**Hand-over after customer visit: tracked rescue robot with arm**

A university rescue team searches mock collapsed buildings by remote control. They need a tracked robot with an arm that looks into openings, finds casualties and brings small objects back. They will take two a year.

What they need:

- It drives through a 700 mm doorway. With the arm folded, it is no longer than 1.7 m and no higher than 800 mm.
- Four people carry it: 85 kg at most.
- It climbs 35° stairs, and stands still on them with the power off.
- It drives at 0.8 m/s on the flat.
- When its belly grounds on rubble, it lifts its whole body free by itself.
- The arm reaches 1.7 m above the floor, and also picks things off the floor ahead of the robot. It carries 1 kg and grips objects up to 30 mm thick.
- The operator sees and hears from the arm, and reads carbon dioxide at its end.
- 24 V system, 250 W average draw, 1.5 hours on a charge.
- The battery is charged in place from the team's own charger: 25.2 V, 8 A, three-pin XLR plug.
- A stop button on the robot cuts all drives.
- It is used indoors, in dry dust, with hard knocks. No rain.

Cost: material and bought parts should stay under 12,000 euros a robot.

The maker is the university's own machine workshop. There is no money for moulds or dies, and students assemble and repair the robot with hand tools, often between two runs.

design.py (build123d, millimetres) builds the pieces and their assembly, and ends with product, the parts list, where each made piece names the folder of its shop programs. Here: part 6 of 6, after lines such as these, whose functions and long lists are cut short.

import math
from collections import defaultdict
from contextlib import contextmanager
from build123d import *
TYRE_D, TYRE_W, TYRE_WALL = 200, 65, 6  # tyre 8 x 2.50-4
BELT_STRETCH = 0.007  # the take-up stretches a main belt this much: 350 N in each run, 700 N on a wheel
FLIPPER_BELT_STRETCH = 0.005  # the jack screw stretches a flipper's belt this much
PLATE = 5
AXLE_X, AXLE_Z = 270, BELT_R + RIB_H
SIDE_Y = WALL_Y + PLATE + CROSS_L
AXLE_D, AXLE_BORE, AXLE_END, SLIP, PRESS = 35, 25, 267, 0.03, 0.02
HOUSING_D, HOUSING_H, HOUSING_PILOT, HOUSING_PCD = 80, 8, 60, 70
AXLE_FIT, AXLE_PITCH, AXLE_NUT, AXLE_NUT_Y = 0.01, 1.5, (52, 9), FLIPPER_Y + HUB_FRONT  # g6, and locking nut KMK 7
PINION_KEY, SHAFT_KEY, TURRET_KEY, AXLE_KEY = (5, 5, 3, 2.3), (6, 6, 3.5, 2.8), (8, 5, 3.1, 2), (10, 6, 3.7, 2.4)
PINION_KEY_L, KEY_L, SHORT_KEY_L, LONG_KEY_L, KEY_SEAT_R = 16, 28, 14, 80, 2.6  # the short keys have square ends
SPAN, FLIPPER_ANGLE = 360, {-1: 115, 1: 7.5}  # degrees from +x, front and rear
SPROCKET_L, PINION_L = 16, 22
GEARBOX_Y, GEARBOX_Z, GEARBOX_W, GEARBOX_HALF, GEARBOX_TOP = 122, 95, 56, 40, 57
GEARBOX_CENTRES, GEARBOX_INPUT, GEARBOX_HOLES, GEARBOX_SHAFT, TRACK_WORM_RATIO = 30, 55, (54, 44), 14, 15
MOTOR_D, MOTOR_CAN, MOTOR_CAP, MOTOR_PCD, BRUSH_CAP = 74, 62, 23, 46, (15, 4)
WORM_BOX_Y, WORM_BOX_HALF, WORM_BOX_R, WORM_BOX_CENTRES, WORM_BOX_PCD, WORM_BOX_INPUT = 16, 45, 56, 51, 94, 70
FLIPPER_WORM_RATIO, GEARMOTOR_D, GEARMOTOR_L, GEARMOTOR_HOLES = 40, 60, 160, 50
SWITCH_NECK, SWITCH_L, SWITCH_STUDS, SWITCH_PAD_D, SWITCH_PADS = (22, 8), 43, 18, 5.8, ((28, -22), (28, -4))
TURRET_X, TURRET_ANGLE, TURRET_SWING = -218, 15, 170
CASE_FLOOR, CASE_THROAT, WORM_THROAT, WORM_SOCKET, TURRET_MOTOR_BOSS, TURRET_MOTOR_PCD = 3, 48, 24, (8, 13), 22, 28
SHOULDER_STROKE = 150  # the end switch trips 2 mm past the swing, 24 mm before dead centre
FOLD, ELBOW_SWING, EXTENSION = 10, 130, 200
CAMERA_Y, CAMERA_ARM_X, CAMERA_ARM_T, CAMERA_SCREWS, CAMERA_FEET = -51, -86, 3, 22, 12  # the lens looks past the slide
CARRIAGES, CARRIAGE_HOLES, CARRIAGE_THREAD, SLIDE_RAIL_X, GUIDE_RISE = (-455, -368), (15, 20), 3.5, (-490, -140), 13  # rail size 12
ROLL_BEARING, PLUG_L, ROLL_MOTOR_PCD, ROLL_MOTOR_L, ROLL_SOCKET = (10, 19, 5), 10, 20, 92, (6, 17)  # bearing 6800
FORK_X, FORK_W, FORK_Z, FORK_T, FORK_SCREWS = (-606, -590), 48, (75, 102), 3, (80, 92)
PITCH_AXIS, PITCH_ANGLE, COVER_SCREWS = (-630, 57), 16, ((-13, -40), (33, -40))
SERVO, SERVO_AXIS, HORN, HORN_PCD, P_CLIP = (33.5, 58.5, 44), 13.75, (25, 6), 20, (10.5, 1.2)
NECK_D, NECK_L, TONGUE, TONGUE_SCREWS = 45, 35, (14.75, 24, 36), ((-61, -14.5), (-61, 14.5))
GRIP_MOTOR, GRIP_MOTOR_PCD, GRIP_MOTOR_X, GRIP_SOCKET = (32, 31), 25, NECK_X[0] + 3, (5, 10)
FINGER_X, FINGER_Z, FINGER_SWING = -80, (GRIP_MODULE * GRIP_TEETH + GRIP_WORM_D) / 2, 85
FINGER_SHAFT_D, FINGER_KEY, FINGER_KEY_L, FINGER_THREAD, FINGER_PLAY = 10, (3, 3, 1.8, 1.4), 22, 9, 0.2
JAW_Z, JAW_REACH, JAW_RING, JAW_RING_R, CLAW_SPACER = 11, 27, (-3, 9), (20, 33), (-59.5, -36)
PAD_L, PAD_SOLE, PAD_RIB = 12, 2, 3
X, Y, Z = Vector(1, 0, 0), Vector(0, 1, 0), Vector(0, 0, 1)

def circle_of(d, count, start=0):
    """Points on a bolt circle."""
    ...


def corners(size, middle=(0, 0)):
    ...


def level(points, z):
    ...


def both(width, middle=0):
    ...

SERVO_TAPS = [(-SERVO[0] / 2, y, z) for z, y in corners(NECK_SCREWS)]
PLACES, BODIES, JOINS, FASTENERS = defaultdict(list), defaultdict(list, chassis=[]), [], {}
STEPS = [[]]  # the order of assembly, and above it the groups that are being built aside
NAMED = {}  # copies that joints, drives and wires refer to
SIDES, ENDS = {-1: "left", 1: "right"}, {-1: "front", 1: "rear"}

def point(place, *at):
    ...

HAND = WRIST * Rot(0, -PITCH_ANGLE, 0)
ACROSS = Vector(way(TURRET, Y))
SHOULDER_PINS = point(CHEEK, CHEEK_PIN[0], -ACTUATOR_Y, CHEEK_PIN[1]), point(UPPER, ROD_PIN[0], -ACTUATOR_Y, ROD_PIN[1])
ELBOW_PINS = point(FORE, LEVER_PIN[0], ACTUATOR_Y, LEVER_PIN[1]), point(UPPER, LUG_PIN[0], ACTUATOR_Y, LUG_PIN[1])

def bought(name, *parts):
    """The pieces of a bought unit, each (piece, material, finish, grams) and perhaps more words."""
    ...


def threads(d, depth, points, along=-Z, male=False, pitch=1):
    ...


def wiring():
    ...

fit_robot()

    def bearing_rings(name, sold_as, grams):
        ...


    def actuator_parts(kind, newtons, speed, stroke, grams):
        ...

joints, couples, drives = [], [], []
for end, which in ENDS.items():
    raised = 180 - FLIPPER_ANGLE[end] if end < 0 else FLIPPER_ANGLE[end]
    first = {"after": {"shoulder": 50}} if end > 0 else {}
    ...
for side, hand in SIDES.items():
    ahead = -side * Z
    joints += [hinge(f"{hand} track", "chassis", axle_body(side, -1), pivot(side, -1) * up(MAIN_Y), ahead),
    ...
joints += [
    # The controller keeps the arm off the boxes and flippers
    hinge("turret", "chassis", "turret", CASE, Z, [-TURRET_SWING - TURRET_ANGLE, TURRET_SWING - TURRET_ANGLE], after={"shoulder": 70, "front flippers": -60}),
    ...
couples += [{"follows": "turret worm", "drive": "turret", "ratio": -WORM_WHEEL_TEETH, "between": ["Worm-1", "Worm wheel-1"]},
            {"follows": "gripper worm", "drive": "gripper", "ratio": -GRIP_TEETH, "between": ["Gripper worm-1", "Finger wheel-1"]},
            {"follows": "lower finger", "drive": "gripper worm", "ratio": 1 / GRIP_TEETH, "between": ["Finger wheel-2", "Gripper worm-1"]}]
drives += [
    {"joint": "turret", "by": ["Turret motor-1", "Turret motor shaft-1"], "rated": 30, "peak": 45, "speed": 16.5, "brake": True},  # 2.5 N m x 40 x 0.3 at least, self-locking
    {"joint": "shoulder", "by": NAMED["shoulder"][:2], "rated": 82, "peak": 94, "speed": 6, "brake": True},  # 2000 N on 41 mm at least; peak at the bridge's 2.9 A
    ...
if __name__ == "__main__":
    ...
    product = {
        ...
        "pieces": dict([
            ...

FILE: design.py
            *bought("slotted shaft nut KMK 7, M35 x 1.5, with integral lock", ("Axle nut", "steel", "grey steel", 68, {"threads": threads(AXLE_D, AXLE_NUT[1], [(0, 0, 0)], Z, pitch=AXLE_PITCH)})),
            *bought("shim ring 35 x 41 x 1", ("Axle shim", "steel", "steel", 2.8)),
            *bought("perforated hose clamp 12 wide, for 80 to 100", ("Adapter band", "stainless steel 304", "steel", 22, {"flexible": True})),
            *bought("slotted spring pin ISO 8752 8 x 26, heavy duty", ("Coupler pin", "spring steel", "blackened spring steel", 6)),
            *bought("pneumatic wheel 8 x 2.50-4, 200 x 65, with inner tube, split steel rim, 75 kg",
                    ("Tyre", "rubber", "black rubber", 400), ("Inner tube", "butyl rubber", "black rubber", 90), ("Rim", "mild steel", "zinc steel", 300)),
            *bought(f"endless ribbed conveyor belt 100 x {(4 * AXLE_X + math.pi * TYRE_D) * (1 - BELT_STRETCH):.0f} with two guide strips, 5 N/mm at 1 % stretch",
                    ("Main belt", "rubber", "#2c2b29 rubber", 880), ("Main belt guide", "TPU", "#e6e2d8 plastic", 110)),
            *bought(f"endless ribbed conveyor belt 100 x {(2 * SPAN + math.pi * TYRE_D) * (1 - FLIPPER_BELT_STRETCH):.0f} with two guide strips, 5 N/mm at 1 % stretch, punched",
                    ("Flipper belt", "rubber", "#2c2b29 rubber", 670), ("Flipper belt guide", "TPU", "#e6e2d8 plastic", 85)),
            *bearing_rings("Axle bearing", "ball bearing 6907-2RS, 35 x 55 x 10", 75),
            *bearing_rings("Tip bearing", "ball bearing 6806-2RS, 30 x 42 x 7", 25),
            *bearing_rings("Turret bearing", "ball bearing 6006-2RS, 30 x 55 x 13", 115),
            *bearing_rings("Worm bearing", "angular contact ball bearing 7902-2RS, 15 x 28 x 7", 16),
            *[(f"Roll bearing {ring} ring", {"bought": "BEARING 6800"}) for ring in ("inner", "outer")],
            *bought("shim ring 22 x 28 x 0.2, from a set in steps of 0.05", ("Worm shim", "steel", "steel", 0.4)),
            *bought("throated worm wheel, module 1.5, 40 teeth, for a single-start worm of 20, 37 N m, bore 30, keyway 8", ("Worm wheel", "phosphor bronze", "bronze", 260)),
            *bought("slotted spring pin ISO 8752 2 x 12, heavy duty", ("Roll pin", "spring steel", "blackened spring steel", 0.2)),
            *bought("flanged plain bush 22 x 25 x 20, flange 32, plastic", ("Shaft bush", "filled pa6 with solid lubricant", "dark grey plastic", 4)),
            *bought("flanged composite bush 12 x 14 x 7, flange 20", ("Pivot bush", "mild steel strip with sintered bronze and PTFE lining", "tin-plated steel", 3.35)),
            *bought("aluminium round spacer M6 x 30, plain, outside 12", ("Beam sleeve", "aluminium", "aluminium", 6.5)),
            *bought("aluminium round spacer M6 x 12, plain, outside 12", ("Encoder spacer", "aluminium", "aluminium", 2.6)),
            *[entry for piece, form, (w, h, *_), long in (("Key", "A", AXLE_KEY, KEY_L), ("Short key", "B", AXLE_KEY, SHORT_KEY_L), ("Turret key", "B", TURRET_KEY, SHORT_KEY_L),
                                                          ("Long key", "A", SHAFT_KEY, LONG_KEY_L), ("Pinion key", "A", PINION_KEY, PINION_KEY_L), ("Finger key", "A", FINGER_KEY, FINGER_KEY_L))
              for entry in bought(f"parallel key DIN6885 {form} {w} x {h} x {long}, steel C45", (piece, "steel C45", "bright steel", round(w * h * long * 0.0075, 1)))],
            *[entry for d, thick, grams in ((30, 1.5, 3.3), (12, 1, 0.5), (10, 1, 0.4))
              for entry in bought(f"shaft circlip DIN 471 {d} x {thick}", (f"Circlip {d}", "spring steel", "blackened spring steel", grams, {"flexible": True}))],
            *bought("T-slot nut for profile, slot 6, M4, steel", ("Slot nut M4", "mild steel", "zinc steel", 3, {"threads": threads(4, 4.5, [(0, 0, 1)])})),
            *bought("T-slot nut for profile, slot 8, M6, steel", ("Slot nut M6", "mild steel", "zinc steel", 9, {"threads": threads(6, 7, [(0, 0, 1)])})),
            *bought("large washer 8.4 x 28 x 2", ("Shaft washer", "mild steel", "grey steel", 9)),
            *bought("large washer 4.3 x 20 x 1.5", ("Eye washer", "mild steel", "zinc steel", 3.5)),
            *bought("large washer 4.3 x 25 x 1.5, brass", ("Brass washer", "brass", "brass", 6)),
            *bought("rod end M8, male, lined", ("Rod end", "steel", "grey steel", 35, {"threads": threads(8, 30, [(-15, 0, 0)], -X, male=True)})),
            *bought("endless roller chain 06B-1 of 70 links, for 15 and 38 teeth", ("Chain", "steel", "grey steel", 270)),
            *bought("sprocket 06B-1, 38 teeth, bore 35, keyway 10", ("Axle sprocket", "steel C45", "grey steel", 420)),
            *bought("sprocket 06B-1, 15 teeth, bore 14, keyway 5",
                    ("Drive sprocket", "steel C45", "grey steel", 150, {"threads": threads(5, 10, [(0, 17, PINION_L / 2)], -Y)})),
            *bought("worm gearbox size 030, 15:1, input IEC 63 B14, with output shaft 14",
                    ("Track gearbox case", "aluminium", "#1c4f9c paint", 650, {"threads": threads(6, 12, [(x, GEARBOX_TOP, z) for x, z in corners(GEARBOX_HOLES)], -Y)}),
                    ("Track gearbox worm", "steel", "steel", 120), ("Track gearbox wheel", "bronze and steel", "steel", 400),
                    ("Track gearbox flange", "aluminium", "aluminium", 8), ("Track gearbox seal", "steel and NBR", "black plastic", 8)),
            *bought("brushed DC motor 24 V 400 W, 3600 rpm, 1.06 N m, suppressed, keyed shaft 11, with encoder and spring-applied brake 1.3 N m, 24 V 7 W",
                    ("Track motor can", "steel", "black paint", 1150, {"threads": threads(5, 9, level(circle_of(MOTOR_PCD, 4), 0))}),
                    ("Track motor end cap", "aluminium", "aluminium", 300), ("Track motor shaft", "steel", "steel", 42),
                    ("Track motor brake", "steel and aluminium", "aluminium", 200), ("Track motor brush cap", "PA6", "black plastic", 1)),
            *bought("double-enveloping worm gearbox size 51, 40:1, self-locking, hollow shaft 22, 180 N m at 160 rpm input, 500 N m shock, with friction torque limiter set to 260 N m",
                    ("Worm box case", "aluminium", "#1c4f9c paint", 1450,
                     {"threads": threads(6, 14, level(circle_of(WORM_BOX_PCD, 4, 45), WORM_BOX_HALF))
                      + threads(6, 14, level(circle_of(WORM_BOX_PCD, 4, 45), -WORM_BOX_HALF), Z)
                      + threads(5, 9, [(WORM_BOX_INPUT, y, z) for y, z in corners((GEARMOTOR_HOLES,) * 2, (-WORM_BOX_CENTRES, 0))], -X)}),
                    ("Worm box worm", "steel", "steel", 200), ("Worm box wheel", "bronze and steel", "bronze", 1160), ("Worm box limiter", "spring steel and steel", "blackened steel", 110)),
            *bought("planetary gear motor 60 mm, 24 V 200 W, 20:1, 160 rpm, 10 N m, suppressed",
                    ("Flipper motor", "steel", "black paint", 1550), ("Flipper motor shaft", "steel", "steel", 40)),
            *bought("hollow-shaft absolute magnetic encoder, bore 22, 5 V", ("Flipper encoder", "PBT", "black plastic", 35), ("Flipper encoder rotor", "aluminium", "aluminium", 15)),
            *[entry for name, bore, finish, grams in (("Turret", 30, "black plastic", 12), ("Roll", 10, "aluminium", 6))
              for entry in bought(f"flat hollow-shaft absolute magnetic encoder, bore {bore}, 5 V, analogue output",
                                  (f"{name} encoder", "PBT and aluminium", finish, grams), (f"{name} encoder rotor", "aluminium", "aluminium", grams / 3))],
            *bought("lithium polymer battery 22.2 V 24 Ah, 100 A, with one balancing protection board, thermistor and two XT90 leads", ("Battery", "lithium polymer", "#30343c plastic", 3100)),
            *bought("hook-and-loop battery strap 16 x 600", ("Battery strap", "fabric", "black fabric", 8)),
            *bought("XLR panel socket, D size, female, 3 pins, 50 V 16 A", ("Charge socket", "zinc and PA6", "black plastic", 22)),
            *bought("capsule slip ring 16 x 60 with flange, 30 gold ways of 2 A 48 V, six pairs of them joined for 4 A, with leads",
                    ("Slip ring body", "aluminium", "aluminium", 24), ("Slip ring stub", "PBT", "black plastic", 8)),
            *bought("fanless dust-tight computer 9 to 36 V 15 W, with IMU, Wi-Fi, RS-485, video input, 12 V camera supply and PoE port", ("Computer", "aluminium", "dark grey paint", 330)),
            *bought("dual DC motor driver 24 V 2 x 30 A, RS-485, with enable and encoder inputs and heat sink", ("Motor driver", "aluminium and FR4", "#a02020 paint", 90)),
            *bought("axial fan 60 x 60 x 25, 24 V 2 W", ("Fan frame", "PBT", "black plastic", 35), ("Fan rotor", "PBT", "black plastic", 22)),
            *bought("latching mushroom stop switch, hole 16, head 30, one NC contact 5 A, with flying leads",
                    ("Stop button body", "PA6", "black plastic", 10, {"threads": threads(16, 9, [(0, 0, -0.5)], male=True)}), ("Stop button head", "PA6", "red plastic", 6)),
            *bought("battery isolator switch 100 A 48 V, bush M22, studs M6",
                    ("Main switch", "PA6 and copper", "black plastic", 70, {"threads": threads(*SWITCH_NECK, [(0, 0, 0)], Z, male=True)})),
            *bought("panel nut M22 x 1", ("Main switch nut", "PA6", "black plastic", 1.5, {"threads": threads(SWITCH_NECK[0], 5, [(0, 0, 5)])})),
            *bought("panel nut M16 x 1", ("Stop button nut", "PA6", "grey plastic", 1.5, {"threads": threads(16, 4, [(0, 0, 4)])})),
            *bought("Wi-Fi radio 5 GHz, 24 V PoE 6 W, with stub antenna",
                    ("Radio", "ASA", "white plastic", 150), ("Radio gland", "brass", "nickel", 15), ("Radio antenna stub", "brass", "nickel", 15)),
            *bought("cable tie 4.8 x 200, nylon, 220 N", ("Radio tie", "pa66", "black plastic", 1.5, {"flexible": True})),
            *bought("cable tie 2.5 x 160, nylon, 80 N", ("Cover tie", "pa66", "white plastic", 0.4, {"flexible": True})),
            *bought("self-adhesive puck antenna 2.4 GHz with coax lead", ("Antenna", "ABS", "black plastic", 30)),
            *bought("planetary gear motor 36 mm, 24 V 2 A, 51:1, 110 rpm, 2.5 N m, suppressed",
                    ("Turret motor", "steel and zinc", "steel", 450, {"threads": threads(3, 7, level(circle_of(TURRET_MOTOR_PCD, 4, 45), 0))}), ("Turret motor shaft", "steel", "steel", 11)),
            *actuator_parts("Short", 2000, 8, SHOULDER_STROKE, 840),
            *actuator_parts("Light", 150, 30, EXTENSION, 840),
            *actuator_parts("Long", 1500, 12, 300, 1000),
            *bought("profile rail miniature 12, 350 long, with two carriages", ("Slide rail", "bearing steel", "ground steel", 228),
                    ("Rail carriage", "bearing steel", "ground steel", 34, {"threads": threads(3, CARRIAGE_THREAD, level(corners(CARRIAGE_HOLES), GUIDE_RISE))})),
            *bought("video camera 12 V 2 W with zoom lens and microphone, balanced output",
                    ("Camera", "aluminium", "grey paint", 45, {"threads": threads(4, 8, [(x, 0, 0) for x in both(CAMERA_FEET)], Z)}),
                    ("Camera lens", "glass and aluminium", "black plastic", 30), ("Camera cap", "ABS", "black plastic", 5),
                    ("Camera knob", "ABS", "black plastic", 1), ("Microphone", "ABS", "black plastic", 3)),
            *bought("carbon dioxide probe 5 V, analogue output, with soft sampling hose", ("Gas probe", "ABS", "white plastic", 18), ("Gas probe collar", "ABS", "black plastic", 3),
                    ("Gas probe hose", "silicone", "white rubber", 1), ("Gas probe nozzle", "silicone", "dark grey rubber", 1)),
            *bought("rubber grommet for hole 24 and wall 3", ("Grommet", "rubber EPDM", "black rubber", 2)),
            *bought("finger guard 60 x 60, punched sheet", ("Fan guard", "mild steel", "black paint", 12)),
            *bought("push-in end cap for tube 25 x 2", ("Tube cap", "LDPE", "black plastic", 2)),
            *bought("push-in end cap for tube 32 x 2.5", ("Post cap", "LDPE", "white plastic", 4)),
            *bought("split rubber cable bush 16 x 11 x 15", ("Loom bush", "rubber EPDM", "black rubber", 3)),
            *bought("nylon P-clip for cable 4 and screw M4", ("P clip", "PA6", "black plastic", 0.6, {"flexible": True})),
            *bought("hook-and-loop strap 12 x 250", ("Loom strap", "fabric", "black fabric", 3)),
            *bought("nylon clip for tube 25 and cable 11", ("Loom clip", "PA6", "black plastic", 3, {"flexible": True})),
            *bought("nylon clip for tube 32 and cable 18", ("Probe clip", "PA6", "black plastic", 3, {"flexible": True})),
            *bought("nylon clip for tube 32 and cable 4", ("Cable clip", "PA6", "black plastic", 3, {"flexible": True})),
            *bought("planetary gear motor 26 mm, 24 V, 231:1, 20 rpm, 3.5 N m, encoder",
                    ("Roll motor", "steel", "steel", 230, {"threads": threads(3, 7, level(circle_of(ROLL_MOTOR_PCD, 4, 45), 0))}), ("Roll motor shaft", "steel", "steel", 8)),
            *bought("bus servo 24 V, 33.5 x 58.5 x 44, stall 9.2 N m at 2.4 A, 2.5 N m continuous, 34 rpm, absolute encoder, with horn and idler",
                    ("Pitch servo", "aluminium", "dark grey paint", 165, {"threads": threads(3, 6, SERVO_TAPS, X)}),
                    *[(f"Pitch servo {horn}", "aluminium", "aluminium", 8, {"threads": threads(3, HORN[1], level(circle_of(HORN_PCD, 4), FORK_W / 2))}) for horn in ("horn", "idler")]),
            *bought("flat brushless planetary gear motor 32 mm, 24 V 8 W, 150 rpm, 0.25 N m, peak 0.5 N m, with driver, encoder and RS-485",
                    ("Gripper motor", "steel", "steel", 105, {"threads": threads(3, 8.5, level(circle_of(GRIP_MOTOR_PCD, 4, 45), 0))}), ("Gripper motor shaft", "steel", "steel", 3)),
            *bought("throated worm wheel, module 0.75, 30 teeth, for a single-start worm of 7.5, bore 10, keyway 3", ("Finger wheel", "phosphor bronze", "bronze", 22)),
            *bought("aluminium round spacer M3 x 24, tapped through, outside 6", ("Claw spacer", "aluminium", "aluminium", 1.4, {"threads": threads(3, TONGUE[1], [(0, 0, 0)], Z)})),
            *bought("large washer 4.3 x 15 x 1", ("Finger washer", "mild steel", "grey steel", 1.3)),
        ]),
        "bodies": BODIES,
        "joins": JOINS,
        "joints": joints,
        "loops": [{"between": ["shoulder rod", "upper arm"], "at": SHOULDER_PINS[1], "axis": list(ACROSS)},
                  {"between": ["elbow rod", "upper arm"], "at": ELBOW_PINS[1], "axis": list(ACROSS)}],
        "couples": couples,
        "bends": [["Gas probe nozzle-1", copy] for copy in ("Wrist cover-1", "Wrist cable cover-1", "Fork plate-1", "Fork plate-2", "Pitch servo-1", "Pitch servo horn-1", "Pitch servo idler-1")],
        "drives": drives,
        "tools": [{"on": "Claw plate-1", "at": point(HAND, FINGER_X - JAW_REACH + PAD_L / 2, 0, JAW_Z), "payload_kg": 1}],
        "rolls": {"along": [-1, 0, 0], "wheels": [[f"{hand} track", NAMED[side, -1, "main"]] for side, hand in SIDES.items()], "driven_by": "left track"},
        "tolerances": {"Wheel hub": {"features": [{"at": [0, 0, 0], "d": AXLE_D, "size": "H7"}]},
                       "Hollow axle": {"features": [{"at": [0, 0, SIDE_Y], "d": AXLE_D - AXLE_FIT, "size": "h6"}]},
                       **{piece: {"features": [{"at": [0, 0, -PLATE / 2], "d": HOUSING_PILOT - SLIP, "size": "h7"}]} for piece in ("Bearing housing", "Take up housing")},
                       **{piece: {"features": [{"at": [*at, PLATE / 2], "d": HOUSING_PILOT, "size": "H8"}]}
                          for piece, at in (("Wall", (-AXLE_X, AXLE_Z)), ("Side plate", (0, 0)), ("Inner pivot plate", (0, 0)))},
                       "together": [["Flipper hub", "Pivot plate"]]},
        "order": STEPS[0],
        "harnesses": wiring(),
        "show": [{"move": {"front flippers": -40, "rear flippers": 30, "left track": 240, "right track": 240}, "seconds": 1.2},
                 {"move": {"shoulder": 80, "elbow": 45}, "seconds": 1.2},
                 {"move": {"turret": -TURRET_ANGLE, "shoulder": 110, "elbow": 18, "wrist pitch": PITCH_ANGLE, "gripper": 65}, "seconds": 1.2},
                 {"move": {"extension": 180}, "seconds": 0.8},
                 {"move": {"gripper": 10}, "seconds": 0.4},
                 {"move": {"shoulder": 85, "elbow": 85}, "seconds": 1.2},
                 {"move": {"turret": 30, "wrist roll": 90}, "seconds": 1}],
        "spec": {"grams": 65000, "volts": 24, "watts": 250, "run_hours": 1.5},
    }
